**Hand-over note after the clinic visit**

The customer is a group of limb-fitting clinics. They need a myoelectric prosthetic left forearm with a bionic hand, for adults with small hands who lost the hand below the elbow and can still tense two forearm muscles. They expect to fit 300 a year.

**Use**
- All five digits are powered, and each stops by itself when it meets the object.
- The wearer's other hand sets the thumb across or beside the palm, and sets the wrist.
- Pinch of thumb against two fingers: 25 N. Gripped objects to lift: 2.5 kg.
- A bag of 450 N hangs from the four hooked fingers at any wrist setting, with the power off.
- Open to shut in 1.2 s.
- The wrist bends at least 35° each way, turns without end and holds its turn against 1 N m. The hand comes off without tools.
- Fingers get knocked on door frames. A clinic must be able to change one with hand tools.

**Size and mass**
- Hand 185 mm at most from wrist to middle fingertip, palm 85 mm wide without the thumb, wrist 57 mm across for a shirt cuff.
- Whole arm under 950 g.

**Supply**
- 7.4 V, 0.7 W on average, 14 hours on a charge.

**Must fit**
- The clinics' skin electrodes, 27 × 18 × 10 mm.
- Their 8.4 V, 0.8 A charger with a 3.5 mm barrel plug. It must never be connected to the wearer.
- Each wearer's limb, supplied as a scan.

**Conditions**
Dry daily wear, with sweat inside the socket. Assessment is to ISO 22523 and IEC 60601-1.

**Money**
€4,500 to make, and no more than €60,000 for all tooling.

**Our side**
We are a small medical device maker with machining, an assembly bench and electronics. Suppliers nearby do sheet work, forging, plastics and rubber moulding, printing, foundry work, extrusion, springs, heat treatment and plating.

**Design reasoning**

**The bag sets the structure, the pinch sets the motor**

450 N on four fingers is 113 N each. At worst it hangs at the middle joint, 33 mm from the knuckle: 3.7 N m. With the wrist bent 40°, the bag hangs about 70 mm off the bending axis: 450 × 0.07 = 31.5 N m. Gripping is much lighter. At a friction of 0.5, a 2.5 kg object needs 25 N of squeeze, the same as the pinch. So the drives must be quick and fairly weak, yet hold far more than they can pull.

**Holding with the power off**

A ball screw would waste less, but it runs back under load, and no motor that fits a finger's width holds 3.7 N m. I take a plain M4 × 0.7 lead screw. Its lead angle is 3.6° and its friction angle about 8° in grease, so it locks itself and needs no brake.

A 10 mm coreless gear motor gives 1250 rpm and 0.07 N m at peak. A 17:21 spur pair makes that 0.086 N m on the screw, which is about 220 N of thrust after friction. The crank's lever is shortest with the finger open, 6.8 mm: 220 × 6.8 × 0.9 = 1.35 N m at the knuckle. The nut moves at 1250 × 17/21 × 0.7/60 = 11.8 mm/s, so its 12.1 mm stroke takes 1.03 s.

The bag's pull on a screw is 113 × 33/6.9 = 540 N. A 4 × 9 × 4 mm thrust ball bearing rated at 640 N static takes it only while all four fingers share the bag evenly.

**Fitting five drives into a small hand**

With the motor in line behind its screw, a drive reaches 90 mm back from the knuckle. Even in a hand of 185 mm it would end about 21 mm ahead of the collar, where the wrist's block and side plates need 31 mm. So each motor lies above its screw, and the spur pair joins them at the rear.

Four drives, 11 mm wide, stand at a pitch of 18 mm. A fifth beside them would need 83 mm, and a palm at the 85 mm limit has under 82 mm inside its walls. The thumb's drive therefore sits in the thumb and pulls against its own bracket. All five share motor, gears, screw and bearing, which also serves the cost.

**Fingers that curl and give way**

A steel link crosses inside the first segment and bends the end segment about 1.1 times as fast as the knuckle. That costs tip force. At 41° of knuckle the lever is 8.1 mm and the torque 1.6 N m. It works against 33 cos 50° + 2.1 × 30 = 84 mm, so each pad presses with about 19 N.

The crank pin lies in the hooked end of a slot. The drive pulls it into its seat, while a knock folds the open finger by some 55° along the slot without loading the screw.

Knuckles and first segments are A356 investment castings, reamed in jigs. One shape of each serves all four fingers, so two wax dies make 1,200 of each a year. The end segments are sintered PA12 with bonded rubber pads.

**The thumb**

The bracket swings 68° on a 4 mm shaft. A ball plunger holds either position and a pin stops it at both ends. The bracket is 420 stainless, hardened at the detents. A laser-cut side link bends the tip. A ribbed chloroprene gaiter covers the base and folds as the thumb moves.

**A wrist that bends, turns and comes off**

A friction joint at 25 mm radius would need 31.5/(0.025 × 0.15) = 8,400 N of clamping. Notches do it instead. A lock plate lies across the wrist's post in one of five notches, 20° apart, in two sectors of hard 301 steel. The notch radius of 22.3 mm gives 1,410 N, or 705 N per sector. On 2 × 1.4 mm of straight flank that is about 250 MPa.

Turning runs on a 6805 bearing. Two ball plungers click into 16 holes. At their softest, 36 N, they hold 2 × 36 × 1.44 × 0.013 = 1.3 N m before friction.

A three-lug bayonet takes the hand off with a 45° twist, once a slide on the collar has pushed the latch out.

**Forearm and socket**

The forearm shell is standard. A sunk band joins it to an outer socket shaped for the wearer. The inner socket is printed from the scan, with a 2.2 mm wall and a rounded brim. The electrodes sit in silicone gaskets.

**Processes the tooling money allows**

The arm has 20 nylon designs, of which two are made for one wearer. Eighteen injection moulds at even €5,000 would be €90,000, so they are all sintered in PA12. The digits' tips, the fairing, the button and the silver trim are lacquered. Sintering also allows scallops and blind bosses without slides.

- Chassis, drive housings, receiver and wrist body are machined from 7075-T6. Their bores are cut in few set-ups so that they line up.
- Lead screws and tapped pins are turned from 303 stainless, and pushrods and the knuckle and screw bushes from phosphor bronze, which runs well on steel.
- Flat links, sectors and the lock plate are laser-cut, and their pivot holes reamed.
- Pads, strip, gaskets and gaiter need seven press moulds.

**Current from the socket to the fingers**

Five motors at their limit take 5 × 1.54 = 7.7 A. The switch and the four-contact coaxial coupling are rated at 10 A, and the plugs at 15 A. The coupling lets the wrist turn without end. Six single wires run in a groove in the post and rise in a bight that rolls as the wrist bends.

The two-pole switch joins the pack either to the arm or to the charging socket, never to both. The pack is two cells, 1.5 Ah.

**Assembly and repair**

Each finger is built onto its drive as a module. The wrist comes first, then chassis, modules, fairing and palm cover, thumb, boards, back shell and gaiter. The motor leads plug in from above once the control board is down.

To change a finger, the clinic takes off back shell, fairing and boards, swings the thumb aside and undoes two M2 screws through holes in the palm pad. No bonded joint is opened.

**Check against the brief**

- Hand length: met, about 169 mm from the collar's face.
- Palm width: met, about 75 mm over strip and ribs.
- Wrist: met, 51.3 mm over the release slide's ribs.
- Mass: not yet sure, at about 900 g. That is 840 g by estimate, 22 g for the second wrist bearing and about 33 g for 14 mm more of spigot and receiver; forearm, battery and electrodes are still to be weighed.
- Open to shut: met by calculation, 1.03 s.
- Pinch: about 38 N from two fingers at the middle of their pads, at peak current, against the thumb's self-locking screw; to be tested.
- Lifting 2.5 kg: four fingers give about 76 N at the same bend against the 25 N needed; to be tested on smooth objects.
- Bag of 450 N: not met with the wrist bent; to be proof-tested once the bearings are changed, before release. The thrust bearings hold it only if all four fingers share it. On three fingers, with the handle at the middle joints, each would see about 720 N, so the finger drives need thrust bearings with a static rating above that, which may make the drives wider: in a housing 11 mm wide, the 9 mm bearing already leaves walls of only 1 mm. With the wrist bent, its one bearing also takes the 31.5 N m as a tilting moment. Across its 31 mm ball circle that is a pair of thrusts of about 1,000 N, too much for so thin a ball bearing: the wrist needs a second one, set apart from the first, which lengthens the coupling. Where that length goes has still to be worked out: the index plungers end 11 mm ahead of the battery, so 14 mm more would drive one of them 3 mm into it, and either the battery moves back or the forearm grows. The model doesn't have these changes yet: it still shows the 640 N thrust bearings, the single wrist bearing and the shorter coupling.
- Wrist: bend met at 40° each way; endless turning met; 1 N m met at 1.3 N m; removal without tools met. Thumb set by hand: met, in two positions.
- 14 hours: to be tested. A full pack gives 1.5 × 7.4/0.7 = 15.9 h, but the diode in the charging lead drops some of the charger's 8.4 V, so the pack stops short of full. If more than 12% is missing, an ideal-diode circuit (a MOSFET with its controller) must replace the diode: it drops almost nothing and still keeps the jack's pin dead. The 0.7 W itself is still to be measured.
- Each digit stopping by itself: each motor has its own current limit; to be tested.
- Knocks: the fold slot is provided; to be tested.
- Finger change with hand tools: met, though the boards must come out first.
- Electrodes and charger: met; the charger is never joined to the arm's circuit.
- Limb fit and sweat in the socket: to be tested on each wearer.
- ISO 22523 and IEC 60601-1: to be tested.
- Cost and tooling: not costed; both must be priced against the €4,500 and the €60,000 before release. Sintered shells, the shared drive and the shared castings serve them.

Weak spots I accept: the joints have no seals, so the hand must stay dry. The coupling mates only with our own hands and sockets. The thumb's detent holds 1.2 N m before friction, so a hard side push swings it. One I don't accept yet: the thumb's nylon cover carries the tip, at an estimated 31 MPa that still needs a test under repeated pinching. If it cracks, it must be made thicker there.

design.py (build123d, millimetres) builds the pieces and their assembly, and ends with product, the parts list, where each made piece names the folder of its shop programs. Its other words: bodies: what moves as one, the first standing still; joins: how the copies of a body hold; joints: a tree, each at 0 in the pose drawn; stops: copies that meet at the end of a range; loops: pins that close a linkage; couples: gears, screws, belts and cables; followers: pushed along until they touch; springs: their two ends; cables: drawn only; order: each copy with the way it comes from, and how far; show: about six seconds of the product at work; stands: false if it is held, hung or bolted down; mounted: what a wall, door or bench holds; slings: cloth or cord fast to two bodies; bends: pressed aside as the other moves; carries: the load of its use; yearly: how many are made in a year; spec: the ratings, loads, sizes and flows of such a product; drives: what moves each axis; tools: tool points with their payload; tolerances: datums, sizes and fits that matter, by piece. Part 1 of 4:

FILE: design.py
"""Myoelectric left forearm: socket, quick-disconnect flexion wrist and a hand with five lead-screw drives."""

import cmath
import functools
import math
from bisect import bisect
from itertools import accumulate

from build123d import *


# The arm's own frame: X from the collar's front toward the fingers, Y toward the little finger, Z out of the back of the hand.
AXIS_HEIGHT = 48.3
ARM = Location(Plane((0, 0, AXIS_HEIGHT), x_dir=(-1, 0, 0), z_dir=(0, -1, 0)))

# Fits and small screws
PRESS = 0.02  # a reamed hole is this much under its m6 pin
LIGHT_PRESS = 0.01  # or this much, in a thin eye
RUN = 0.03  # or this much over
RETAIN = 0.02  # play for retaining compound
BOND = 0.15  # glue line at a printed face
M2_CLEAR, M2_LOOSE, M2_SINK, M3_CLEAR = 2.2, 2.4, 4.48, 3.4
INSERT_D, INSERT_L = 3, 3
TIP_ROOM = 0.35  # a screw ends this far short of a face that must stay clear

# Socket. Rows: x, y from, y to, half height
SOCKET_ROWS = [(-22, -24.8, 24.8, 24.8), (-50, -24.6, 25.9, 25.2), (-78, -24.6, 27.4, 26), (-106, -24.6, 30, 27.5), (-134, -25, 34, 30),
               (-162, -27.5, 39.5, 33.7), (-190, -30.5, 44, 37), (-220, -32, 47, 38.7), (-252, -32, 48, 39)]
SOCKET_FRONT, SOCKET_WALL, REBATE = -23.1, 2.4, 1.2
BAND_AT, BAND_SLOPE, BAND_W, BAND_LAP, BAND_SPIGOT, BAND_DEEP = -134, 25.5, 8.4, 5, 6.5, 4.4
BAND_KNEE, BAND_KNEE_R, BAND_TAIL_SLOPE = 22, 50, 62
BRIM = [(-212, -50), (-214, -17, 14), (-246, -6, 14), (-246, 24, 14), (-232, 36, 14), (-232, 60), (-270, 60), (-270, -50)]
OVAL_X, BEZEL_OVAL, PANEL_OVAL = -80, (42, 74), (31, 56)
PANEL_DEPTH, PANEL_FLOOR, PANEL_WINDOW = 2.2, 3.6, (19.5, 11)
PANEL_RIM, PANEL_GROOVE, EDGE_BEVEL = 1.4, (0.9, 0.5), 0.6
PANEL_FACE, PANEL_T, PANEL_SCREW_STEP = 23.4, 1.5, 23
SWITCH_X, SWITCH_CUT, SWITCH_RIM, SWITCH_DEEP, SWITCH_TILT = -73.7, (19.2, 13), (21, 15), 11, 9
SWITCH_TAB_STEP, SWITCH_TAB = (7, 8), (0.5, 2.8, 4.5)
JACK_X, JACK_D, JACK_L, JACK_TAB_STEP, JACK_TAB = -91, 8, 12, 5.8, (1.6, 0.3, 3.5)
AXIAL_LEAD, TAB_Y = 0.8, 9.4
POWER_PLUG, POWER_PLUG_X, POWER_PLUG_Z, POWER_PINS, POWER_NOSE = (10, 5.2, 10.2), -94, 10.8, 5, 5.5  # XT30, from its mating face
LINER_ROWS = [(-272, -21, 39, -32.5, 32.5), (-264, -22, 40, -30.5, 30.5), (-254, -26, 43, -33.3, 33.3),  # two ears spring in above the elbow's condyles and hold the arm on
              (-243, -29.2, 44.9, -36, 36), (-232, -29.4, 44.8, -36.2, 36.2), (-221, -28.8, 43.6, -35.2, 35.2), (-204, -25, 39, -29.5, 29.5),
              (-185, -21.5, 35, -25.5, 25.5), (-162, -17, 30, -21.5, 21.5), (-140, -14, 26, -19, 19)]  # inner socket
LINER_BRIM = [(-215, -50), (-217, -17, 14), (-270, -12, 16), (-270, 26, 14), (-250, 37, 10), (-250, 60), (-290, 60), (-290, -50)]
LINER_RIB_T, LINER_RIB_GAP, LINER_SIDE_RIBS, LINER_BACK_RIBS, LINER_RIB_Y = 4, 0.2, (-172, -158), (-157, -147), 12
LINER_WALL, LINER_DOME, LINER_EDGE_R = 2.2, 17, 1
BRIM_SCREW, BRIM_SCREW_TURN = (-211, 7.2, 37.9), 25  # x, y and radius of the heads' seats
BRIM_BOSS_D, BRIM_INSERT_AT, BRIM_HOLE_DEEP = 12, 2, 5.6  # from the head's seat
ELECTRODE, ELECTRODE_PLUG, ELECTRODE_PLUG_Z = (27, 18, 10), (7, 5, 2.4), 7.6
ELECTRODE_AT, ELECTRODE_TILT, ELECTRODE_R = (-185, 6.7, 21.5), 9, 3
GASKET_WALL, GASKET_FLANGE, GASKET_SEAT, GASKET_T = 1.5, 3.2, 4.2, 1.2
BATTERY, BATTERY_AT = (52, 16.5, 34), (-56, -3.6)  # two cells 803450
CRADLE_WALL, CRADLE_SCREW_Z, CRADLE_FOOT, CRADLE_CATCH_L = 1.2, 12, 3, 15
FIN_X, FIN_T, FIN_TOP, SHOULDER_R, SHOULDER_GAP = (-92, -76), 2, 21, 20, 29

# Quick-disconnect coupling, 50 mm class behind the silver ring
WRIST_BEARING, WRIST_BEARING_X = (25, 37, 7), -19  # 6805
RING_D, RING_FRONT, RING_REAR, RING_BORE, RING_LIP_D, RING_LIP_T = 48.5, -17.7, -22.9, 44.8, 34.6, 2
BAYONET_LUGS, BAYONET_TWIST, BAYONET_ARC, BAYONET_END_R = 3, 45, 26, 3.5  # a lug's arc lies between the centres of its round ends
BAYONET_X, BAYONET_FLOOR, BAYONET_PLAY, BAYONET_END_PLAY = -21.2, 20.3, 0.15, 0.05
BAYONET_RAMP, BAYONET_RAMP_SPAN = 0.5, (-9.6, -2.5)  # it draws the hand home against the index plungers; from the middle of the locked lug
LATCH_R, LATCH_HOLE, LATCH_D, LATCH_L, LATCH_NOSE, LATCH_NOSE_L, LATCH_PLAY = 20.35, 2.5, 2, 4, 1.6, 3, 0.1
LATCH_X, LATCH_TRAVEL, LATCH_SPRING_WIRE = -20.5, 1.8, 0.25  # its shoulder
RECEIVER_D, RECEIVER_FRONT, RECEIVER_NECK, RECEIVER_ROOM_D, WEB_FRONT, WEB_REAR = 44.4, -19.5, -24.6, 35, -29, -33.5
INDEX_D, INDEX_FRONT, INDEX_REAR, INDEX_R, INDEX_HOLES, INDEX_HOLE_D, INDEX_HOLE_DEEP = 32, -26.5, -28.6, 13, 16, 3.7, 1.2
INDEX_SCREW_R, INDEX_TAPPED, HUB_D = 8.2, (6, 7), 28.4
COAX_D, COAX_FRONT, COAX_REAR, COAX_THREAD = 12, -17.5, -37, 12
COAX_STEPS = [(8, 2.2), (6.4, 1.8), (4.6, 1.8), (2.8, 1.8)]  # the four contacts: diameter, length
PLUNGER = dict(d=8, length=16, ball=4.5, stroke=1.5, slot=1.2)
PLUNGER_GAP = 0.2

# Flexion wrist under the collar
FLEX_X, FLEX_RANGE, FLEX_STEP, FLEX_PIN = 16, 40, 20, 4
POST_W, POST_T = 14, 9
DISC_D, DISC_FRONT, DISC_REAR = 45.7, -14.5, -16.7
SECTOR_T, SECTOR_R, HORN_R, NOTCH_R, SECTOR_TAIL, SECTOR_NECK = 2, 24.5, 26.5, 22.3, 31, 17.5
NOTCH_STRAIGHT, NOTCH_FLARE, SECTOR_WINDOW, SECTOR_WINDOW_X = 1.6, 20, (13, 7), -12.5
SECTOR_Y, SECTOR_REST_X = POST_W / 2 + 0.1, (16.5, 20)
LOCK_T, LOCK_W, LOCK_PLAY, LOCK_GAP, LOCK_TRAVEL = 2.5, 6.8, 0.12, 0.3, 3.2
LOCK_X = FLEX_X - NOTCH_R - 0.2
LOCK_STEM_W, LOCK_TAIL_W, LOCK_LEAD_IN, LOCK_STEM_Y, LOCK_SHOULDER_Y, LOCK_SEAT_Y = 5.1, 2.6, 0.6, -24, 10.5, 22.5
LOCK_SPRING_D, LOCK_SPRING_WIRE, LOCK_SPRING_X = 5, 0.6, -10.8
LOCK_PIN, LOCK_PIN_L, LOCK_PIN_Y = 2, 5, -15.5
LOCK_BUTTON, LOCK_BUTTON_H = (14, 10), 4
LEAD_WAY, LEAD_WAY_R, LEAD_WAY_Z, LEAD_WAY_FLOOR, LEAD_HOLE = 6.6, 2.6, 4.1, 2.9, (3.6, 5.5)
COLLAR_D, COLLAR_ROOT_D, COLLAR_BORE, COLLAR_L, COLLAR_FLATS, COLLAR_FLATS_L = 50.6, 48.4, 46, 17.5, 42, 12
COLLAR_SCREW_R, COLLAR_BOSS_L = 20, 5.5
COLLAR_BLOCKS, BLOCK_L, BLOCK_W, BLOCK_WAIST, BLOCK_GROOVE = 20, 6.2, 5.8, 3.6, (3.2, 1.1, 0.45)
RELEASE_PLAY, RELEASE_TRAVEL, RELEASE_L, RELEASE_W, RELEASE_NECK, RELEASE_UNDER = 0.2, 2.6, 6.3, 12, 4, 17.7
RELEASE_PAD_X, RELEASE_PAD_W, RELEASE_PAD_T, RELEASE_RIB, RELEASE_RIBS = (-15, -3), 8.8, 1.1, 0.5, 5
RELEASE_PIN, RELEASE_PIN_L, RELEASE_SPRING_D, RELEASE_SPRING_WIRE, RELEASE_SPRING_L, RELEASE_SPRING_AT = 2, 10, 3, 0.4, 7.4, (3.5, -20.1)
PLATE_REAR, PLATE_FRONT, PLATE_R, PLATE_WINDOW = 0.3, 3.5, 23.6, 19.4
PLATE_SEAM = (0.5, 0.9)  # the groove that runs round it against the shells
PLATE_SCREW = (2, -SECTOR_Y - SECTOR_T / 2)

# Palm. Rows: x, y from, y to, z from, z to, fullness above and below, height of the widest line, depth of the two furrows
PALM_ROWS = [(PLATE_FRONT, -24.6, 23.5, -23.2, 23.2, 2, 2, 0, 0), (7, -29.2, 24.2, -22.7, 22.7, 1.9, 1.88, 0, 0), (12, -34, 26.8, -22.2, 22.2, 2.1, 2.12, 0, 0),
             (20, -37, 31.2, -21, 21.8, 2.5, 2.8, -0.5, 0), (32, -38.2, 34, -18, 21, 2.9, 4, -1, 0.1), (45, -38.5, 35.3, -15.2, 20, 3.2, 6, -1, 0.6),
             (60, -38, 36, -14.6, 18.6, 3.6, 7, -1, 1.1), (75, -35.8, 36.6, -14.6, 16.8, 4.2, 7, -1, 1.6), (87, -33.8, 36.2, -14.6, 15, 4.6, 7, -1, 1.8)]
PALM_NOSE, SHELL_WALL, PARTING, ROOM_END = 4.5, 1.6, -3, 78.3
FURROWS, FURROW_W = (-17, 19), 5.5
SEAM = [(73.5, -45), (74, -27, 40), (76.5, -8, 40), (76.5, 15, 8), (73.3, 24, 8), (73, 45)]
SEAM_GAP = 0.3
VALLEYS, VALLEY_X, VALLEY_R, VALLEY_SLOPE = [(-16.8, 12.5), (0.8, 14.2), (18.4, 12.6)], 83, 5, 20  # y and floor of the fairing's dips between the knuckles
BUTTON_AT, BUTTON_L, BUTTON_W, BUTTON_PLAY, BUTTON_TRAVEL = (47.3, 1), 48, 17, 0.3, 0.25
BUTTON_TOP, BUTTON_CROWN_R, BUTTON_TILT, BUTTON_UNDER, BUTTON_BRIM = 22.2, 36, 1.2, 17.3, 1.2
BRIM_T, BUTTON_LIFT, BUTTON_HEEL, BUTTON_TAIL_Y, BUTTON_TAIL_T = 0.9, 0.5, 5.8, (-6, 4), 2.1
SHELF_X, SHELF_W, SHELF_T, SHELF_GAP = (4.8, 5.9, 7.3), 22.4, 1.5, 0.2
PLINTH = [(16, 5.4), (17.6, 3.4), (19.2, 2.2), (21, 1.4), (23, 1)]  # z, width round the button
STRIP_AT, STRIP_L, STRIP_W, STRIP_SUNK, STRIP_PROUD = (48, 4), 40, 7, 0.7, 0.3
STRIP_TOE_R, STRIP_RAKE = 1.8, 3.5  # its front end slants up toward the wrist
EDGE_RIBS, EDGE_RIB_X, EDGE_RIB_W, EDGE_RIB_H, EDGE_RIB_Z = 6, 53, 2.8, 0.5, (-13, -6.6)
PAD_SEAT, PAD_T, PAD_RIB, PAD_RIB_PITCH = -14.2, 1, 0.7, 4.4
PAD_OUTLINE = [(43, -1, 4), (55, -8, 6), (55, -29, 3), (78, -28.6, 3), (78, 30.4, 3), (43, 29.4, 5)]
SHELL_SCREWS = [(64, -16.5), (65.5, 17.8)]  # one into the chassis, one through it into the back shell
COVER_SCREWS = [(12, 16.5), (67.5, -33.3), (81.5, -16.8), (81.5, 18.3)]  # two into the back shell, two into the fairing
CHIN, CHIN_Y = [(90, -2.5), (81, -5, 5), (79.7, -18), (90, -18)], 22.3
THUMB_BED, THUMB_BED_TURN = [(-40, 7.7), (32, 7.7, 60), (70, 13), (70, 30), (-40, 30)], 46  # bevel on which the thumb lies in the key grip, from its swing axis
BOSS_D, COVER_SCREW_L = 5.6, 8
# Thumb gaiter but for its bulge. Rings: centre, direction, half length, half width
GAITER_RINGS = [(31, -19.5, -6, 0, -0.5, -0.87, 19.5, 15), (32, -24.9, -13, 0, -0.38, -0.92, 20, 16), (34, -22.7, -24.1, 0.28, -0.18, -0.94, 19.8, 16),
                (39.3, -19.3, -33.8, 0.58, 0, -0.81, 18.9, 13.9), (47.6, -18.2, -39.5, 0.77, 0.12, -0.62, 15.6, 12.6), (54, -17.3, -44.1, 0.79, 0.13, -0.6, 13.7, 11.5)]
GAITER_STEPS, GAITER_ROOTS, GAITER_WALL, CUFF_X = 40, (12, 23, 31, 37), 1, 23
GAITER_FOLD = (1.2, 7, 6, 6)  # depth toward the thumb's side, the palm, the wrist and the fingers
GAITER_ROUND = [(math.cos(math.tau * k / 32), math.sin(math.tau * k / 32)) for k in range(32)]
GAITER_FOOT, GAITER_FLANGE_T, GAITER_FLANGE = 1.6, 1.2, [(11.5, -17.5), (16, -10.5, 10), (38, -5.3, 25), (48, -8, 6), (53.3, -17.5)]

# Chassis and boards
CHASSIS_UNDER, CHASSIS_TOP = -12.2, -9.5
CHASSIS_OUTLINE = [(78, -29.6, 3), (78, 14, 3), (74.8, 30.6, 3), (43.5, 29, 6)]
BLOCK_REAR, BLOCK_FRONT, BLOCK_TOP = 22, 31.5, 10.2
BLOCK_DOWELS, BLOCK_DOWEL_D, BLOCK_SCREW = [(27, -6), (25, 6.6)], 3, (26, 0.4)
LUG_T, LUG_TOP, LUG_R, LUG_ROOT, LUG_WALL, LUG_WALL_TOP = 3.8, 7, 3.6, -14, -10.3, -2.45  # the wall's top keeps the sector nut from turning
SEAT_D, HEEL_D, BOARD_TAPPED, SWING_BORE_L = 6, 4.5, (4, 5), 18.6
SERVICE_HOLE, KEY_HOLE = 4.8, 2.2
RIB_Y, RIB_W, RIB_END, RIB_ROOT_R = 0.4, 4.2, 73, 3.1
BOARD_Z, BOARD_T, STANDOFF_L = 13.5, 1, 12
CONTROL_BOARD = [(x, y, 1) for x, y in ((7.5, -15.5), (26.5, -15.5), (26.5, -24.5), (44.5, -26.6), (44.5, -8), (54.5, -8), (54.5, 3.3), (44.5, 3.3), (44.5, 22), (25.5, 22), (25.5, 15.5),
                                        (17.5, 15.5), (15.5, 13), (7.5, 13), (7.5, 6.8), (14.5, 6.8), (14.5, -6.8), (7.5, -6.8))]  # it roofs the gears; the wrist's wires rise through its notch
BOARD_RESTS, LUG_REST, BOARD_BOSS_D, LUG_REST_D = [(42.3, -16.1), (42.3, 17.2)], (18.05, -15.9), 4.6, 3.6  # they back the board where its plugs are pressed in
MOTOR_PLUG_X, MOTOR_PLUG_Y, PLUG_Z = 44.2, (-21.2, -11, 5.3, 15.5), 15.5  # the plugs' mouths, all on top of the board
WRIST_PLUG, THUMB_PLUG, SENSOR_PLUG, VIBRATOR_PLUG = ((*p, PLUG_Z) for p in ((17.4, 0), (13.2, -15.2), (22.2, -15.2), (21.5, 15.2)))
JUMPER_X, JUMPER_Y, JUMPER_PAD, JUMPER_PADS = (52.8, 57), -5.4, (1.8, 0.6), [(0, 1.5 - k) for k in range(4)]
VIBRATOR_AT, VIBRATOR_D, VIBRATOR_T = (30.3, 13.6), 8, 2.1
CONTROL_SCREWS = [(29, -2), (51, 0.3)]
BUTTON_BOARD = [(55.3, -8.5, 1), (73.5, -8.5, 4), (73.5, 10, 4), (55.3, 10, 1)]
BUTTON_SCREWS = [(58.2, 0.4), (70.6, 0.6)]
STANDOFFS = CONTROL_SCREWS[1:] + BUTTON_SCREWS + BOARD_RESTS
TACT_AT, TACT_W, TACT_BODY, TACT_H = (64.4, 0.5), 6, 3.5, 4.3

# Linear drive, the same in all five digits; x along the screw from the motor's face
MODULE, PINION_TEETH, WHEEL_TEETH, GEAR_W, BACKLASH = 0.5, 17, 21, 3, 0.04
MOTOR_Z = MODULE * (PINION_TEETH + WHEEL_TEETH) / 2
MOTOR_D, MOTOR_L, GEARHEAD_L, ENCODER_D, ENCODER_L, MOTOR_SHAFT, SHAFT_FLAT = 10, 37, 10.5, 8, 2.5, 2.5, 1
MOTOR_PILOT, MOTOR_PILOT_L, MOTOR_TAPPED = 4, 1.5, 2.6
MOTOR_SCREWS, MOTOR_SCREW_HOLE, MOTOR_SCREW_HEAD = [(-3.3, -1.9), (3.3, -1.9)], 1.7, 3  # from the motor's axis
SCREW_D, SCREW_PITCH, SCREW_THREAD_END, SCREW_TIP, SCREW_SHOULDER = 4, 0.7, 2, 21.3, 7
THRUST_BEARING, THRUST_X = (4, 9, 4), -4.5  # F4-9M
SCREW_BUSH_D, SCREW_BUSH_PITCH, SCREW_BUSH_X, SCREW_BUSH_SLOT, SCREW_BUSH_TAPPED = 8, 0.5, (-0.4, 2.4), (1.2, 0.6), (4.2, 5.1)
SCREW_COLLAR_D, SCREW_COLLAR_X = 5.8, (2.5, 4.6)
MOTOR_PLATE_T, MOTOR_PLATE_W, MOTOR_PLATE_TOP, BUSH_WEB, BUSH_WEB_TOP = 3, 11, 11.5, 2.2, 4.4
GEAR_X, BEVEL_TOP = -4.8, -3.25
HOUSING_W, HOUSING_UNDER, RAIL_TOP, GUIDE_FROM, GUIDE_TOP = 8.4, -5.5, -3.1, 19.3, 3.8
TROUGH_W, TROUGH_R, TROUGH_TOP, TROUGH_END, TROUGH_RELIEF = 8.6, 2, 1.7, 20.5, 2.5
GUIDE_D, ROD_PLAY, NUT_D, NUT_BEVEL, NUT_FLAT = 6, 0.05, 7.3, 0.2, 3
SKIRT_L, SKIRT_BORE, SKIRT_FLAT = 2.5, 6, 2
NUT_HOME = SCREW_BUSH_X[1] + SKIRT_L
NUT_THREAD, NUT_DRILLED = 16.8, 18
TONGUE_D, TONGUE_T, TONGUE_BACK, TONGUE_NOSE, TONGUE_BEVEL = 4.4, 1.6, 2.7, 2.3, 0.8  # no corner is over 2.7 from the pin, so the link swings freely
DRIVE_LINK_L, DRIVE_LINK_W, DRIVE_LINK_FORK, DRIVE_LINK_THROAT, EYE_R, LINK_PIN, LINK_MOUTH = 8, 4, 1.8, 3.3, 2.1, 2, (6.5, 2.5)

# Fingers. Knuckle axis x, y, z, splay, length of the end segment
FINGERS = {"index": (95, -26, 4.5, -2, 37.5), "middle": (96, -8, 5.5, 0, 40.5), "ring": (95, 10, 5, 1, 37.5), "little": (92.5, 28, 3, 3, 31.5)}
KNUCKLE_OPEN, KNUCKLE_SHUT, KNUCKLE_DRAWN, MIDDLE_OPEN = -4, 86, 61, -3
FIRST_L = 33
CRANK, LINK_ROOT, LINK_END = (6.6, -5.35), (5.5, 3), (3.5, -4.5)  # on the first segment, the knuckle and the end segment
FOLD_SLOT, FOLD_SLOT_W, CRANK_SEAT, CRANK_EYES, LUG_EYE = [CRANK, (7.25, -4.8), (13.2, -6)], (2, 2.3, 2.3), 2.1, (3.6, 3.2), 2.4
FINGER_DRIVE, FINGER_GUIDE_TO, FINGER_HEEL, FINGER_FEET = (-52.5, 0, -7), 40.5, 7, (17, 31)  # both screws lie clear of the thumb's gaiter
CAP_W, CAP_TOP, CAP_R, CAP_FRONT, CAP_REAR, CAP_DOME, CAP_BOSS = 11, 11, 5, 2, -12.7, 3.5, 3.4
NOSE_W, LINK_SLOT, COUPLING_T = 7, 2.5, 2
TENON_ROOM, TENON_W, TENON_TOP, TENON_REAR, TENON_FRONT = 7.2, 6.8, 6, -15.2, -6.2  # two reamed pins locate the knuckle, not its cast mortise
CAP_SCREW, CAP_DOWEL, CAP_PIN, CAP_PIN_L = (-8.6, -1.2), (-8.6, 3.6), 3, 9.1
KNUCKLE_PIN, KNUCKLE_PIN_L, PIN_RIM, MIDDLE_PIN, MIDDLE_PIN_DIMPLE = 3.5, 13.2, 0.2, 2.5, 1.4
BUSH_D, BUSH_L, FORK_W = 4.5, 11.2, 11.4  # the cast fork runs on the ends of the turned bush, clear of the cast knuckle
FIRST_ROWS = [(-5, 7.3, 12, 6.6), (6, 7.3, 10.3, 6.6), (25.6, 5.9, 6.9, 5), (38, 5.9, 6.9, 3)]  # x, half width, top, crown radius
EAR_R, TIP_EAR_R, HOOD_FRONT, KEEL_W, CHANNEL_W, ROOF = 3.8, 3.2, 25.6, 10, 5, 5
SCOOP_AT, SCOOP_SIZE, SCOOP_TILT = (14.5, 9.2, 4.6), (12, 4.6), (8, 4)
HEEL_W, END_TOP, TIP_DOME = 8, 6.6, 6
END_ROWS = [(-8, -5, 5, -7.3, END_TOP, 2.8, 4, 0), (3.5, -5.3, 5.3, -7.3, END_TOP, 2.8, 4, 0)]
TIP_ROWS = [(-22.5, -5.5, 5.5, -4.6, 6.4, 2.6, 2.6, 0.6), (-14.5, -5.9, 5.9, -7.2, 3.5, 2.5, 2.3, -1.4), (0, -5.6, 5.6, -9.9, -0.2, 2.3, 2.2, -4.9)]  # x from the tip
TIP_PAD = (-18, -1.6, 16)  # heel of the pad from the tip, and the slope of its seat
PAD_PEGS, PEG_D, PEG_L = (4, 11), 2.6, 1.8
COIL_AT, COIL_R, COIL_WIRE, COIL_PITCH, COIL_TURNS, COIL_SLOT = (-1.9, 1.7), 4.6, 0.7, 0.72, 5, 4.8
COIL_LEG, COIL_LEG_DROP, COIL_TAIL, COIL_PRELOAD = 6, 25, 10, 64  # preload with the finger open; the wire bears 1200 MPa when it is shut

# Thumb
SWING_AT, SWING_OPPOSED, SWING_RANGE, SWING_PIN, HUB_R = (30, -26, -8.6), 12, 68, 4, 4.3
HUB_L, HUB_PLAY, TAIL_R, TAIL_CORNERS, TAIL_T, FORK_ROOM, FORK_SLOT = 10, 0.05, 11.7, [(-10.4, -5.1), (8, -8.2)], 4.6, 2.7, 4.2
THUMB_PLUNGER = dict(d=10, length=19, ball=6, stroke=2, slot=1.6)
DETENT_R, DETENT_W, DETENT_DEEP, DETENT_SKEW = 10.2, 5.3, 1.7, 10
STOP_R, STOP_PIN, STOP_PIN_L, STOP_SLOT, STOP_DEEP = 8.7, 2.5, 5, 2.7, 2
THUMB_RISE, THUMB_SHUT, THUMB_OPEN, THUMB_DRAWN, THUMB_PIN = 25, 5, 65, 38, 3
THUMB_CRANK, THUMB_LINK_ROOT, THUMB_LINK_END = (6.5, -9.25), (-2.2, 4.7), (4, -5.8)
THUMB_JOINT, TIP_OPEN = (57, -3.5), 5
THUMB_DRIVE, THUMB_GUIDE_TO, THUMB_FEET = (42.5, 0, -10.5), 25.5, (8, 22.3)
HEAD_W, CHEEK_ROOM, CHEEK_W, CHEEK_R, CHEEK_UNDER = 10.4, 10.6, 13.6, 3, 1.5
THUMB_LINK_T, THUMB_LINK_Y, STUD_D, STUD_L, STUD_HEAD = 1.5, 7.1, 3, 13, (4.4, 0.6)
THUMB_ROWS = [(13, -11.6, 9, -17.9, 7.6, 3.3, 3, -5.5), (26, -11.1, 8.8, -17.9, 6.6, 3.1, 3, -5.5), (42, -10.5, 8.4, -18, 6, 2.8, 3.2, -6), (54.5, -10.4, 8.4, -18.2, 6, 2.6, 3.2, -6)]
THUMB_WALL, THUMB_NOSE, THUMB_ROOM_END, THUMB_TONGUE_W, THUMB_TONGUE_R, THUMB_BUSH_D = 1.2, 5, 50.8, 8, 4, 5
WHEEL_POCKET_D, WHEEL_POCKET_L, THUMB_COVER_DROP = MODULE * (WHEEL_TEETH + 2) + 0.8, GEAR_W + 1, 0.5  # the wheel dips into the thumb cover's floor
THUMB_TIP_ROWS = [(-6, -7.6, 7.6, -9, 5.4, 3.2, 4, -1), (5, -7.8, 7.8, -9, 5.4, 3.2, 4, -1), (14, -8, 8, -8, 5.2, 3.2, 2.4, 0.2), (28, -7.2, 7.2, -5.8, 5, 3, 2.2, 0.8)]
THUMB_HEEL_R, THUMB_PAD, THUMB_PAD_NOSE = 4.8, (9, -2.4, -11), 14.5
GRIP_PAD_X, GRIP_PAD_Y, GRIP_PAD_SEAT = (27.5, 49.5), (-6, 4), -18.2
THUMB_PAD_GROOVES = [(3, -7.6), (6, -7.3), (9, -6.8), (12, -6.1)]
MAGNET_D, MAGNET_T, HALL, HALL_AT = 4, 2, (4, 1.5, 3), (22.2, LUG_ROOT - 0.75, -12)


# Linkages. Points in a digit's plane are x + z j; flexion turns them clockwise.

def flexed(point, angle):
    return complex(*point) * cmath.rect(1, -math.radians(angle))


def flexion(way):
    return -math.degrees(cmath.phase(way))


def at(point, angle=0, y=0):
    """A place in a digit's plane."""
    point = complex(*point) if isinstance(point, tuple) else point
    return Pos(point.real, y, point.imag) * Rot(0, angle, 0)


def four_bar(root, joint, end, length, angle):
    """Flexion of the outer joint, and of the crossed link, with the inner joint at angle."""
    pivot, lever = flexed(joint, angle), abs(complex(*end))
    span = complex(*root) - pivot
    arm = cmath.rect(lever, cmath.phase(span) + math.acos((abs(span) ** 2 + lever ** 2 - length ** 2) / (2 * abs(span) * lever)))
    return (flexion(arm / complex(*end)) - angle + 90) % 360 - 90, flexion(arm - span)


def rod_pin(crank, height, side):
    """Where the pushrod's pin lies on its line, for a place of the crank pin."""
    return complex(crank.real + side * math.sqrt(DRIVE_LINK_L ** 2 - (crank.imag - height) ** 2), height)


COUPLING_L = round(abs(flexed((FIRST_L, 0), KNUCKLE_OPEN) + flexed(LINK_END, KNUCKLE_OPEN + MIDDLE_OPEN) - complex(*LINK_ROOT)), 1)
THUMB_LINK_L = round(abs(flexed(THUMB_JOINT, -THUMB_OPEN) + flexed(THUMB_LINK_END, TIP_OPEN - THUMB_OPEN) - complex(*THUMB_LINK_ROOT)), 1)
FINGER_STROKE = [rod_pin(flexed(CRANK, angle), FINGER_DRIVE[2], -1).real - FINGER_DRIVE[0] for angle in (KNUCKLE_SHUT, KNUCKLE_OPEN)]  # the pushrod's pin, shut and open
THUMB_STROKE = [THUMB_DRIVE[0] - rod_pin(flexed(THUMB_CRANK, angle), THUMB_DRIVE[2], 1).real for angle in (THUMB_SHUT, THUMB_OPEN)]
FINGER_ROD_L, THUMB_ROD_L = (round(shut - NUT_HOME - 0.05, 1) for shut, _ in (FINGER_STROKE, THUMB_STROKE))
FINGER_NUT_L, THUMB_NUT_L = (round(GUIDE_FROM + length - stroke[1] - 0.05, 1) for length, stroke in ((FINGER_ROD_L, FINGER_STROKE), (THUMB_ROD_L, THUMB_STROKE)))
MIDDLE_DRAWN, COUPLING_DRAWN = four_bar(LINK_ROOT, (FIRST_L, 0), LINK_END, COUPLING_L, KNUCKLE_DRAWN)
TIP_DRAWN, THUMB_LINK_DRAWN = four_bar(THUMB_LINK_ROOT, THUMB_JOINT, THUMB_LINK_END, THUMB_LINK_L, -THUMB_DRAWN)
TIP_SHUT, _ = four_bar(THUMB_LINK_ROOT, THUMB_JOINT, THUMB_LINK_END, THUMB_LINK_L, -THUMB_SHUT)
SWING_MIDDLE = math.radians(SWING_RANGE / 2 + DETENT_SKEW - SWING_OPPOSED)
DETENT_AT, STOP_AT = ((SWING_AT[1] + r * math.sin(SWING_MIDDLE), SWING_AT[2] + r * math.cos(SWING_MIDDLE)) for r in (DETENT_R, STOP_R))
LUG_FACES = (SWING_AT[0] - HUB_L - HUB_PLAY, SWING_AT[0] + HUB_PLAY)
POWER_PLUG_Y = BATTERY_AT[1] + (BATTERY[1] + POWER_PLUG[1]) / 2 + 0.2 + CRADLE_WALL
BEARING_REAR = WRIST_BEARING_X - WRIST_BEARING[2]
BAYONET_AT = 270 - 180 / BAYONET_LUGS + BAYONET_TWIST / 2  # the latch lies on the palm side, midway between two slots
LATCH_SPRING_L = LATCH_X - LATCH_L - WEB_REAR
LOCK_SPRING_L = LOCK_SEAT_Y - LOCK_SHOULDER_Y
COLLAR_SCREWS = [(COLLAR_SCREW_R * math.cos(math.radians(a)), COLLAR_SCREW_R * math.sin(math.radians(a))) for a in (90, 210, 330)]
INDEX_SCREWS = [(INDEX_SCREW_R * math.cos(math.radians(a)), INDEX_SCREW_R * math.sin(math.radians(a))) for a in (45, 135, 225, 315)]
KNUCKLES = [Pos(x, y, z) * Rot(0, 0, splay) for x, y, z, splay, _ in FINGERS.values()]
DRIVE_SEATS = [[(k * Pos(FINGER_DRIVE) * Pos(x, 0, HOUSING_UNDER)).position for x in FINGER_FEET] for k in KNUCKLES]
DRIVE_HEELS = [(k * Pos(FINGER_DRIVE) * Pos(FINGER_HEEL, 0, HOUSING_UNDER)).position for k in KNUCKLES]
SEAT_SCREW_L = [min(6, math.floor(seats[0].Z - CHASSIS_UNDER + RAIL_TOP - HOUSING_UNDER - TIP_ROOM)) for seats in DRIVE_SEATS]
SEAT_SCREWS = [(p + Vector(0, 0, RAIL_TOP - HOUSING_UNDER - TIP_ROOM - length), length) for seats, length in zip(DRIVE_SEATS, SEAT_SCREW_L) for p in seats]
ELECTRODES = [Pos(*ELECTRODE_AT[:2]) * Rot(turn, 0, 0) * Pos(0, 0, ELECTRODE_AT[2]) * Rot(0, ELECTRODE_TILT, 0) for turn in (0, 180)]
BRIM_SCREWS = [Pos(*BRIM_SCREW[:2]) * Rot(turn + s * BRIM_SCREW_TURN, 0, 0) * Pos(0, 0, BRIM_SCREW[2]) for turn in (0, 180) for s in (-1, 1)]
TO_X, TO_BACK, TO_Y, TO_THUMB, DOWN = Rot(0, 90, 0), Rot(0, -90, 0), Rot(-90, 0, 0), Rot(90, 0, 0), Rot(180, 0, 0)  # turn z toward +X, -X, +Y, -Y, -Z
PANEL_SCREWS = [Pos(OVAL_X + side * PANEL_SCREW_STEP, y, 0) * TO_Y for side, y in ((1, 25.8), (-1, 29.2))]
PIVOT_SCREWS = [turn * Pos(0, 0, FIRST_ROWS[0][1]) for turn in (TO_Y, TO_THUMB)]
CAP_SCREWS = [at(CAP_SCREW) * turn * Pos(0, 0, CAP_W / 2) for turn in (TO_Y, TO_THUMB)]
THUMB_COVER_SCREWS = [Pos(THUMB_DRIVE[0] - x, 0, THUMB_DRIVE[2] + RAIL_TOP - TIP_ROOM - 4) * DOWN for x in THUMB_FEET]
RELEASE_SPRING_SEATS = [Pos(DISC_FRONT, way * RELEASE_SPRING_AT[0], RELEASE_SPRING_AT[1]) * TO_X for way in (-1, 1)]
RELEASE_NOSE, LATCH, LATCH_SPRING_SEAT = (Pos(x, 0, -LATCH_R) * TO_X for x in (DISC_REAR, LATCH_X, WEB_REAR))
LOCK_SPRING_SEAT = Pos(LOCK_SPRING_X, LOCK_SEAT_Y, 0) * TO_THUMB
BRACKET_SEAT = Pos(SWING_AT) * Rot(180 + SWING_OPPOSED, 0, 0)
THUMB_SEAT = BRACKET_SEAT * Pos(0, 0, THUMB_RISE) * Rot(0, -THUMB_DRAWN, 0)
MAGNET_SEAT = Pos(3 - HUB_L, -HEAD_W / 2, 4.5) * TO_THUMB
LOW = (Align.CENTER, Align.CENTER, Align.MIN)
HIGH = (Align.CENTER, Align.CENTER, Align.MAX)


# Sketch shapes and features that many pieces share

def closed(marks):
    """A face through sharp corners (one point) and arcs (three points)."""
    edges = []
    for mark, following in zip(marks, marks[1:] + marks[:1]):
        if len(mark) == 3:
            edges.append(Edge.make_three_point_arc(*((p.real, p.imag) for p in mark)))
        if abs(following[0] - mark[-1]) > 1e-6:
            edges.append(Edge.make_line((mark[-1].real, mark[-1].imag), (following[0].real, following[0].imag)))
    face = Face(Wire(edges))
    return face if face.normal_at().Z > 0 else -face


class Outline(BaseSketchObject):
    """A polygon through corners (u, v), or (u, v, radius) where they are rounded."""

    def __init__(self, corners, mode=Mode.ADD):
        points, marks = [complex(*c[:2]) for c in corners], []
        for before, p, after, corner in zip(points[-1:] + points, points, points[1:] + points[:1], corners):
            a, b = (before - p) / abs(before - p), (after - p) / abs(after - p)
            half, r = abs(cmath.phase(a / b)) / 2, sum(corner[2:])
            marks.append((p + a * r / math.tan(half), p + (a + b) / abs(a + b) * (r / math.sin(half) - r), p + b * r / math.tan(half)) if r else (p,))
        super().__init__(closed(marks), mode=mode)


class Belt(BaseSketchObject):
    """The outline that runs anticlockwise round circles (u, v, radius); a negative radius is a hollow."""

    def __init__(self, circles, mode=Mode.ADD):
        normals, marks = [], []
        for (u, v, r), (u2, v2, r2) in zip(circles, circles[1:] + circles[:1]):
            span = complex(u2 - u, v2 - v)
            normals.append(cmath.phase(span) - math.acos((r - r2) / abs(span)))
        for (u, v, r), a, b in zip(circles, normals[-1:] + normals, normals):
            wrap = (b - a) % math.tau if r > 0 else -((a - b) % math.tau)
            marks.append(tuple(complex(u, v) + cmath.rect(r, a + wrap * k / 2) for k in range(3 if r else 1)))
        super().__init__(closed(marks), mode=mode)


class Gear(BaseSketchObject):
    """Involute spur teeth of 20 degrees, the first on the u axis."""

    def __init__(self, teeth, mode=Mode.ADD):
        pitch = MODULE * teeth / 2
        base, root, tip = pitch * math.cos(math.radians(20)), pitch - 1.25 * MODULE, pitch + MODULE
        involute = lambda r: math.tan(math.acos(base / r)) - math.acos(base / r)
        half = lambda r: (math.pi * MODULE / 2 - BACKLASH) / (2 * pitch) + involute(pitch) - involute(max(r, base))
        marks = []
        for k in range(teeth):
            flank = lambda side, *radii: tuple(cmath.rect(r, math.tau * k / teeth + side * half(r)) for r in radii)
            marks += [flank(-1, root), flank(-1, base, pitch, tip), flank(1, tip, pitch, base), flank(1, root)]
        super().__init__(closed(marks), mode=mode)


def span(u0, u1, v0, v1, r=0):
    """The corners of a rectangle between limits."""
    return [(u0, v0, r), (u1, v0, r), (u1, v1, r), (u0, v1, r)]


def side(y=0):
    """The sketch plane (x, z) at y; it faces -Y."""
    return Plane.XZ.offset(-y)


def across(x=0):
    """The sketch plane (y, z) at x; it faces +X."""
    return Plane.YZ.offset(x)


def turned(profile, mode=Mode.ADD):
    """Revolves corners (x, radius) about X."""
    with BuildSketch() as half:
        Outline(profile)
    revolve(half.sketch, Axis.X, mode=mode)


def upright(profile, mode=Mode.ADD):
    """Revolves corners (radius, z) about Z."""
    with BuildSketch(Plane.XZ) as half:
        Outline(profile)
    revolve(half.sketch, Axis.Z, mode=mode)


def drilled(place, points, d, depth, point=False):
    """Holes that go in at a plane or place, against its z; a blind one may end in the drill's point."""
    with Locations(place), Locations(*points):
        Cylinder(d / 2, depth, align=HIGH, mode=Mode.SUBTRACT)
        if point:
            with Locations((0, 0, -depth)):
                Cone(0, d / 2, d / 2 / math.tan(math.radians(70)), align=HIGH, mode=Mode.SUBTRACT)


def tapped(place, points, d, pitch, depth, drill_depth):
    drilled(place, points, d, depth)
    drilled(place, points, d - pitch, drill_depth, point=True)


def cross_holes(points, d):
    """Holes along Y, right through."""
    drilled(side(-50), points, d, 100)


def countersunk(places, depth, well=0, d=M2_CLEAR, head=M2_SINK):
    """Seats for countersunk screws whose heads lie at these places, at the foot of a well."""
    with Locations(*places):
        Cylinder(d / 2, depth, align=HIGH, mode=Mode.SUBTRACT)
        Cone(0, head / 2, head / 2, align=HIGH, mode=Mode.SUBTRACT)
        if well:
            Cylinder(head / 2 + 0.15, well, align=LOW, mode=Mode.SUBTRACT)


def prism(corners, plane=Plane.XY, reach=60):
    """A cutting body: an outline drawn out to both sides of its plane."""
    with BuildPart() as tool:
        with BuildSketch(plane):
            Outline(corners)
        extrude(amount=reach, both=True)
    return tool.part


# Sculpted bodies

def section(x, y0, y1, z0, z1, above, below, mid, furrow=0, count=12):
    """The outline across X at x. Fullness 2 is an ellipse, 6 nearly square."""
    y, half, edges = (y0 + y1) / 2, (y1 - y0) / 2, []
    for high, power, depth in ((z1 - mid, above, furrow), (z0 - mid, below, 0)):
        fine = []
        for k in range(401):
            turn = k * math.pi / 400
            v, rise = y + half * math.copysign(abs(math.cos(turn)) ** (2 / power), math.cos(turn)), math.sin(turn) ** (2 / power) if 0 < k < 400 else 0
            fine.append(complex(v, mid + rise * (high - depth * sum(math.exp(-((v - f) / FURROW_W) ** 2) for f in FURROWS))))
        run = [0, *accumulate(abs(b - a) for a, b in zip(fine, fine[1:]))]
        spots = [(bisect(run, s := run[-1] * k / count) - 1, s) for k in range(1, count)]
        points = [fine[0], *(fine[i] + (fine[i + 1] - fine[i]) * (s - run[i]) / (run[i + 1] - run[i]) for i, s in spots), fine[-1]]
        ways = [Vector(0, 0, math.copysign(run[-1] / count, way * high)) for way in (1, -1)]
        edges.append(Edge.make_spline([Vector(x, p.real, p.imag) for p in points], ways, parameters=list(range(count + 1)), scale=False))
    return Wire(edges)


def even(rows, count):
    """Rows at even steps, on curves that pass through the given ones and never overshoot them."""
    steps = [math.hypot(b[0] - a[0], max(abs(v - u) for u, v in zip(a[1:5], b[1:5]))) for a, b in zip(rows, rows[1:])]
    rates = [[(v - u) / h for u, v in zip(a, b)] for a, b, h in zip(rows, rows[1:], steps)]
    slopes = [rates[0], *([2 * p * q / (p + q) if p * q > 0 else 0 for p, q in zip(a, b)] for a, b in zip(rates, rates[1:])), rates[-1]]
    out = []
    for i in range(count):
        s, k = i * sum(steps) / (count - 1), 0
        while k < len(steps) - 1 and s > steps[k]:
            s, k = s - steps[k], k + 1
        t, h = s / steps[k], steps[k]
        out.append([(1 + 2 * t) * (1 - t) ** 2 * a + t * (1 - t) ** 2 * h * p + t * t * (3 - 2 * t) * b + t * t * (t - 1) * h * q for a, b, p, q in zip(rows[k], rows[k + 1], slopes[k], slopes[k + 1])])
    return out


def sculpted(rows, wall=0, dome=0, edge=0, points=12, sections=26):
    """A smooth solid along X through rows, or the room inside its wall. Its far end is a dome, flat with a round edge, or square."""
    rows = [(*r, 2, 2, 0) if len(r) == 5 else r for r in rows]
    if wall:
        near = [(rows[max(k - 1, 0)], rows[min(k + 1, len(rows) - 1)]) for k in range(len(rows))]
        rows = [[r[0], *(r[i] + (wall if i % 2 else -wall) * math.hypot(1, (b[i] - a[i]) / (b[0] - a[0])) for i in range(1, 5)), *r[5:]] for r, (a, b) in zip(rows, near)]
        rows[0][0] -= 0.2
        rows[-1][0] -= wall
    if dome or edge:
        depth = dome + edge - wall
        *rows, (x, y0, y1, z0, z1, *rest) = rows
        y, mid = (y0 + y1) / 2, rest[2]
        droop = (mid - rows[-1][7]) / (x - depth - rows[-1][0])
        for f in (1, 0.99, 0.97, 0.93, 0.87, 0.8, 0.7, 0.6, 0.5, 0.4, 0.3, 0.2, 0.12):
            k, inset = (f, 0) if dome else (1, depth * (1 - f))
            run = depth * math.sqrt(1 - f * f)
            z = mid + droop * run
            rows.append((x - depth + run, y + (y0 - y) * k + inset, y + (y1 - y) * k - inset, z + (z0 - mid) * k + inset, z + (z1 - mid) * k - inset, *rest[:2], z, *rest[3:]))
    return Solid.make_loft([section(*r, count=points) for r in even(rows, sections)])


@functools.cache
def palm(wall=0):
    bed = Pos(SWING_AT) * Rot(180 - THUMB_BED_TURN, 0, 0) * Pos(0, 0, -wall) * prism(THUMB_BED, side(), 25)
    return (sculpted(PALM_ROWS, wall, edge=0 if wall else PALM_NOSE, points=24, sections=30 if wall else 44) - bed).solid()


@functools.cache
def socket(wall=0):
    """The forearm's body, or what lies deeper than wall under its skin."""
    return Solid.make_loft([Wire([Edge.make_ellipse((y1 - y0) / 2 - wall, high - wall, Plane((x, (y0 + y1) / 2, 0), x_dir=(0, -1, 0), z_dir=(1, 0, 0)))]) for x, y0, y1, high in SOCKET_ROWS])


def gaiter_ring(step, inset=0, past=0):
    """Points round a well-filled oval."""
    x, y, z, a, b, c, long, wide = even(GAITER_RINGS, GAITER_STEPS + 1)[step]
    way, full = Vector(a, b, c).normalized(), lambda u: math.copysign(abs(u) ** 0.7, u)
    plane = Plane((x, y, z), x_dir=way, z_dir=way.cross(Vector(0, 1, 0)))
    return [plane.from_local_coords((past, (wide - inset) * full(u), (long - inset) * full(v))) for u, v in GAITER_ROUND]


def outward(ring, following):
    """The normals of the band between two rings."""
    middle = [(p + q) / 2 for p, q in zip(ring, following)]
    return [(after - before).cross(q - p).normalized() for p, q, before, after in zip(ring, following, middle[-1:] + middle, middle[1:] + middle[:1])]


def blunted(before, crest, after):
    """Two rings in place of a fold's sharp crest."""
    legs = [((p - q).normalized(), (r - q).normalized()) for p, q, r in zip(before, crest, after)]
    return [[q + ways[k] * GAITER_WALL * (0.9 + ways[0].dot(ways[1]) / 2) ** 2 for q, ways in zip(crest, legs)] for k in (0, 1)]


def ruled(rings):
    return Solid.make_loft([Wire([Edge.make_spline(ring, periodic=True, parameters=list(range(len(ring) + 1)))]) for ring in rings], ruled=True)


def gaiter_foot(inset=0, past=0):
    return [gaiter_ring(k, inset, past) for k in range(0, GAITER_ROOTS[0], 3)]


@functools.cache
def gaiter(hollow=False):
    """The bellows or its hollow. Its folds are deepest on the inside of the bend, where the thumb's swing and opening draw them out; the rubber itself stretches by 12% at most."""
    rings = [gaiter_ring(GAITER_ROOTS[0])]
    depths = [u * u * GAITER_FOLD[u > 0] + v * v * GAITER_FOLD[2 + (v > 0)] for u, v in GAITER_ROUND]
    for root in map(gaiter_ring, GAITER_ROOTS[1:]):
        rings += [[(p + q) / 2 + n * depth for p, q, n, depth in zip(rings[-1], root, outward(rings[-1], root), depths)], root]
    rings = [gaiter_foot()[-1], *rings, gaiter_ring(GAITER_STEPS)]
    if not hollow:
        folds = [ring for k in range(1, len(rings) - 1) for ring in ([rings[k]] if k % 2 else blunted(*rings[k - 1:k + 2]))]
        flange = prism(GAITER_FLANGE, Plane.XY.offset(-20), 8) & palm(-GAITER_FLANGE_T)
        return (ruled([*gaiter_foot(), *folds, rings[-1]]) + flange).split(Plane.XY.offset(PARTING - 2), Keep.BOTTOM)
    inner = [[p - (m + n) * GAITER_WALL / (1 + m.dot(n)) for p, m, n in zip(b, outward(a, b), outward(b, c))] for a, b, c in zip(rings, rings[1:], rings[2:])]
    return ruled([*gaiter_foot(GAITER_FOOT, -0.3), *inner, gaiter_ring(GAITER_STEPS, GAITER_WALL, 0.3)])


@functools.cache
def thumb_window():
    return ruled([*gaiter_foot(GAITER_FOOT + 0.1, 0.1), gaiter_ring(GAITER_ROOTS[0], GAITER_FOOT)]).split(Plane.XY.offset(PARTING - 2.5), Keep.BOTTOM)


# Forearm

def ahead_of_band(offset):
    """All that lies on the wrist's side of the band's middle line, moved toward the elbow by offset."""
    first, second = (cmath.rect(1, math.radians(180 - slope)) for slope in (BAND_SLOPE, BAND_TAIL_SLOPE))
    knee = BAND_AT + first * BAND_KNEE + 1j * offset * (first + second) / (1 + (first / second).real)
    start, end = knee - 130 * first, knee + 70 * second
    return prism([(start.real, start.imag), (knee.real, knee.imag, BAND_KNEE_R + offset), (end.real, end.imag), (SOCKET_FRONT, end.imag), (SOCKET_FRONT, start.imag)])


def band_edges(part, offset):
    """Where a shell's skin ends beside the band."""
    skin, cut = socket().shell(), ahead_of_band(offset).shell()
    return [edge for edge in part.edges() if (edge @ 0.5).X < WEB_REAR and cut.distance_to(edge @ 0.5) < 0.01 and skin.distance_to(edge @ 0.5) < 0.01]


def oval(size, grow=0):
    """An oval (half length, half angle) wrapped round the little-finger side of the forearm, with walls square to its skin."""
    long, wrap = size[0] + grow, math.radians(size[1]) + grow / PANEL_FACE
    turns = [math.tau * k / 72 for k in range(72)]
    rings = [Edge.make_spline([Vector(OVAL_X + long * math.cos(t), y, y * math.tan(wrap * math.sin(t))) for t in turns], periodic=True, parameters=list(range(73))) for y in (3, 36)]
    inner, outer = ([ring.trim(k / 4, (k + 1) / 4) for k in range(4)] for ring in rings)
    return Solid(Shell([Face(Wire(inner)), Face(Wire(outer)), *map(Face.make_surface_from_curves, inner, outer)]))


def make_forearm_shell():
    with BuildPart() as shell:
        add(socket())
        add(ahead_of_band(-BAND_W / 2), mode=Mode.INTERSECT)
        chamfer(band_edges(shell.part, -BAND_W / 2), EDGE_BEVEL)
        add(socket(SOCKET_WALL) - oval(BEZEL_OVAL, 2), mode=Mode.SUBTRACT)
        add(socket(PANEL_FLOOR), mode=Mode.SUBTRACT)
        add(socket(REBATE) - ahead_of_band(-BAND_W / 2 - BAND_LAP), mode=Mode.SUBTRACT)  # lap for the band
        add(oval(BEZEL_OVAL) - socket(PANEL_DEPTH), mode=Mode.SUBTRACT)  # recess for bezel and panel
        with BuildSketch(side(15)), Locations((OVAL_X, 0)):
            RectangleRounded(2 * PANEL_WINDOW[0], 2 * PANEL_WINDOW[1], 4)
        extrude(amount=-20, mode=Mode.SUBTRACT)
        turned(span(WEB_REAR, RECEIVER_NECK, RECEIVER_D / 2 - 1, RECEIVER_D / 2 + 1.2))  # seat of the receiver
        with BuildSketch(across(WEB_REAR)):  # the shoulder that it is bonded against; the cradle passes between its halves
            Circle(RECEIVER_D / 2 + 1.2)
            Circle(SHOULDER_R, mode=Mode.SUBTRACT)
            Rectangle(SHOULDER_GAP, 2 * RECEIVER_D, mode=Mode.SUBTRACT)
        extrude(amount=-2)
        with BuildSketch(across(FIN_X[0])), PolarLocations(FIN_TOP, 2, 90):  # grooves for the cradle's fins
            Outline(span(-2, 3.6, -3, 3))
            Outline(span(-2, 0.5, -FIN_T / 2 - 0.2, FIN_T / 2 + 0.2), mode=Mode.SUBTRACT)
        extrude(amount=FIN_X[1] - FIN_X[0])
        drilled(across(SOCKET_FRONT), [(0, 0)], RECEIVER_D + 2 * BOND, SOCKET_FRONT - WEB_REAR)
        with Locations(*PANEL_SCREWS), Locations((0, 0, -2.6)):
            Cylinder(BOSS_D / 2, 4, align=HIGH)
        with Locations(*PANEL_SCREWS):
            Cylinder(INSERT_D / 2, 7, align=HIGH, mode=Mode.SUBTRACT)
    return shell.part

def spigot(wall):
    """The band's rear edge drawn out straight toward the elbow, so that the outer socket slides onto it."""
    ahead = ahead_of_band(BAND_W / 2)
    edge = [f for f in (socket(wall) & ahead).faces() if f.geom_type != GeomType.BSPLINE and f.center().X < OVAL_X]
    return [Solid.extrude(f, (-BAND_SPIGOT, 0, 0)) for f in edge]


def make_socket_band():
    """The sunk band that joins the standard forearm to the part that is shaped for its wearer."""
    with BuildPart() as band:
        add(socket(REBATE + BOND))
        add(ahead_of_band(BAND_W / 2), mode=Mode.INTERSECT)
        add(spigot(REBATE + BOND))
        add(ahead_of_band(BOND - BAND_W / 2 - BAND_LAP), mode=Mode.SUBTRACT)
        add(socket(BAND_DEEP), mode=Mode.SUBTRACT)
    return band.part


def make_outer_socket():
    with BuildPart() as shell:
        add(socket())
        add(prism(BRIM), mode=Mode.SUBTRACT)
        split(bisect_by=across(OVAL_X), keep=Keep.BOTTOM)
        add(ahead_of_band(BAND_W / 2), mode=Mode.SUBTRACT)
        chamfer(band_edges(shell.part, BAND_W / 2), EDGE_BEVEL)
        add(socket(SOCKET_WALL), mode=Mode.SUBTRACT)
        add(spigot(REBATE), mode=Mode.SUBTRACT)
        with Locations(*BRIM_SCREWS):
            Cylinder(3.2, 2, align=LOW, mode=Mode.SUBTRACT)
            Cylinder(M3_CLEAR / 2, 4, align=HIGH, mode=Mode.SUBTRACT)
    return shell.part


def make_inner_socket():
    """The cup for the limb, with a rounded brim and a flat-rimmed window for each electrode. No fastening reaches its skin face."""
    long, wide, _ = ELECTRODE
    with BuildPart() as bosses:  # they bear on the outer socket
        with Locations(*BRIM_SCREWS):
            Cylinder(BRIM_BOSS_D / 2, BRIM_BOSS_D, align=HIGH)
        add(socket(SOCKET_WALL + RETAIN), mode=Mode.INTERSECT)
    with BuildPart() as liner:
        add(sculpted(LINER_ROWS, dome=LINER_DOME))
        add(bosses.part)
        for corners, plane, wall in ((span(*LINER_SIDE_RIBS, -50, 0), Plane.XY, SOCKET_WALL), (span(*LINER_SIDE_RIBS, 0, 50), Plane.XY, BAND_DEEP), (span(*LINER_BACK_RIBS, -50, 50), side(LINER_RIB_Y), BAND_DEEP)):
            add(prism(corners, plane, LINER_RIB_T / 2) & socket(wall + LINER_RIB_GAP))  # four ribs seat its far end, and take the arm's bending with the brim's screws
        with BuildSketch(*(Plane(e).offset(GASKET_SEAT) for e in ELECTRODES)) as rims:
            RectangleRounded(long + 2 * GASKET_FLANGE + 1, wide + 2 * GASKET_FLANGE + 1, ELECTRODE_R + GASKET_FLANGE)
        extrude(amount=-6)
        extrude(rims.sketch, amount=4, mode=Mode.SUBTRACT)
        add(sculpted(LINER_ROWS, LINER_WALL, dome=LINER_DOME), mode=Mode.SUBTRACT)
        add(trim := prism(LINER_BRIM), mode=Mode.SUBTRACT)
        fillet([edge for edge in liner.faces().filter_by(GeomType.BSPLINE).edges() if trim.shell().distance_to(edge @ 0.5) < 0.01], LINER_EDGE_R)
        with BuildSketch(*(Plane(e) for e in ELECTRODES)):
            RectangleRounded(long + 2 * GASKET_WALL, wide + 2 * GASKET_WALL, ELECTRODE_R + GASKET_WALL)
        extrude(amount=6, both=True, mode=Mode.SUBTRACT)
        with Locations(*BRIM_SCREWS):
            Cylinder(2, BRIM_HOLE_DEEP, align=HIGH, mode=Mode.SUBTRACT)
    return liner.part


def make_electrode_gasket():
    long, wide, _ = ELECTRODE
    with BuildPart() as gasket:
        with BuildSketch(Plane.XY.offset(GASKET_SEAT)):
            RectangleRounded(long + 2 * GASKET_FLANGE, wide + 2 * GASKET_FLANGE, ELECTRODE_R + GASKET_FLANGE)
        extrude(amount=GASKET_T)
        with BuildSketch(Plane.XY.offset(GASKET_SEAT)):
            RectangleRounded(long + 2 * GASKET_WALL + 0.2, wide + 2 * GASKET_WALL + 0.2, ELECTRODE_R + GASKET_WALL + 0.1)  # squeezed in the window
        extrude(amount=0.6 - GASKET_SEAT)
        with BuildSketch():
            RectangleRounded(long - 0.2, wide - 0.2, ELECTRODE_R - 0.1)  # stretched over the 27 x 18 electrode
        extrude(amount=10, mode=Mode.SUBTRACT)
    return gasket.part


def make_panel_bezel():
    with BuildPart() as bezel:
        add(oval(BEZEL_OVAL, -0.25))
        add(socket(REBATE - 0.2), mode=Mode.INTERSECT)
        add(socket(PANEL_DEPTH - BOND), mode=Mode.SUBTRACT)
        add(oval(PANEL_OVAL, 0.6), mode=Mode.SUBTRACT)
    return bezel.part


def make_switch_panel():
    with BuildPart() as panel:
        add(oval(PANEL_OVAL))
        add(socket(0.2), mode=Mode.INTERSECT)
        add(socket(PANEL_DEPTH), mode=Mode.SUBTRACT)
        add(oval(PANEL_OVAL, -PANEL_RIM) - oval(PANEL_OVAL, -PANEL_RIM - PANEL_GROOVE[0]) - socket(0.2 + PANEL_GROOVE[1]), mode=Mode.SUBTRACT)  # groove inside its rim
        with BuildSketch(side(PANEL_FACE - PANEL_T)), Locations((OVAL_X, 0)):
            RectangleRounded(2 * PANEL_WINDOW[0] - 1, SWITCH_RIM[1] + 4, 3)  # sunk tray for switch and charging socket
        add(extrude(amount=-8, mode=Mode.PRIVATE) & socket(REBATE))
        with BuildSketch(side(PANEL_FACE)), Locations((OVAL_X, 0)):
            RectangleRounded(2 * PANEL_WINDOW[0] - 4, SWITCH_RIM[1] + 1, 1.5)
        extrude(amount=-8, mode=Mode.SUBTRACT)
        with BuildSketch(side(PANEL_FACE)):
            with Locations((SWITCH_X, 0)):
                Rectangle(*SWITCH_CUT)
            with Locations((JACK_X, 0)):
                Circle(JACK_D / 2 + 0.1)
        extrude(amount=PANEL_T, mode=Mode.SUBTRACT)
        countersunk(PANEL_SCREWS, 4, well=2)
    return panel.part
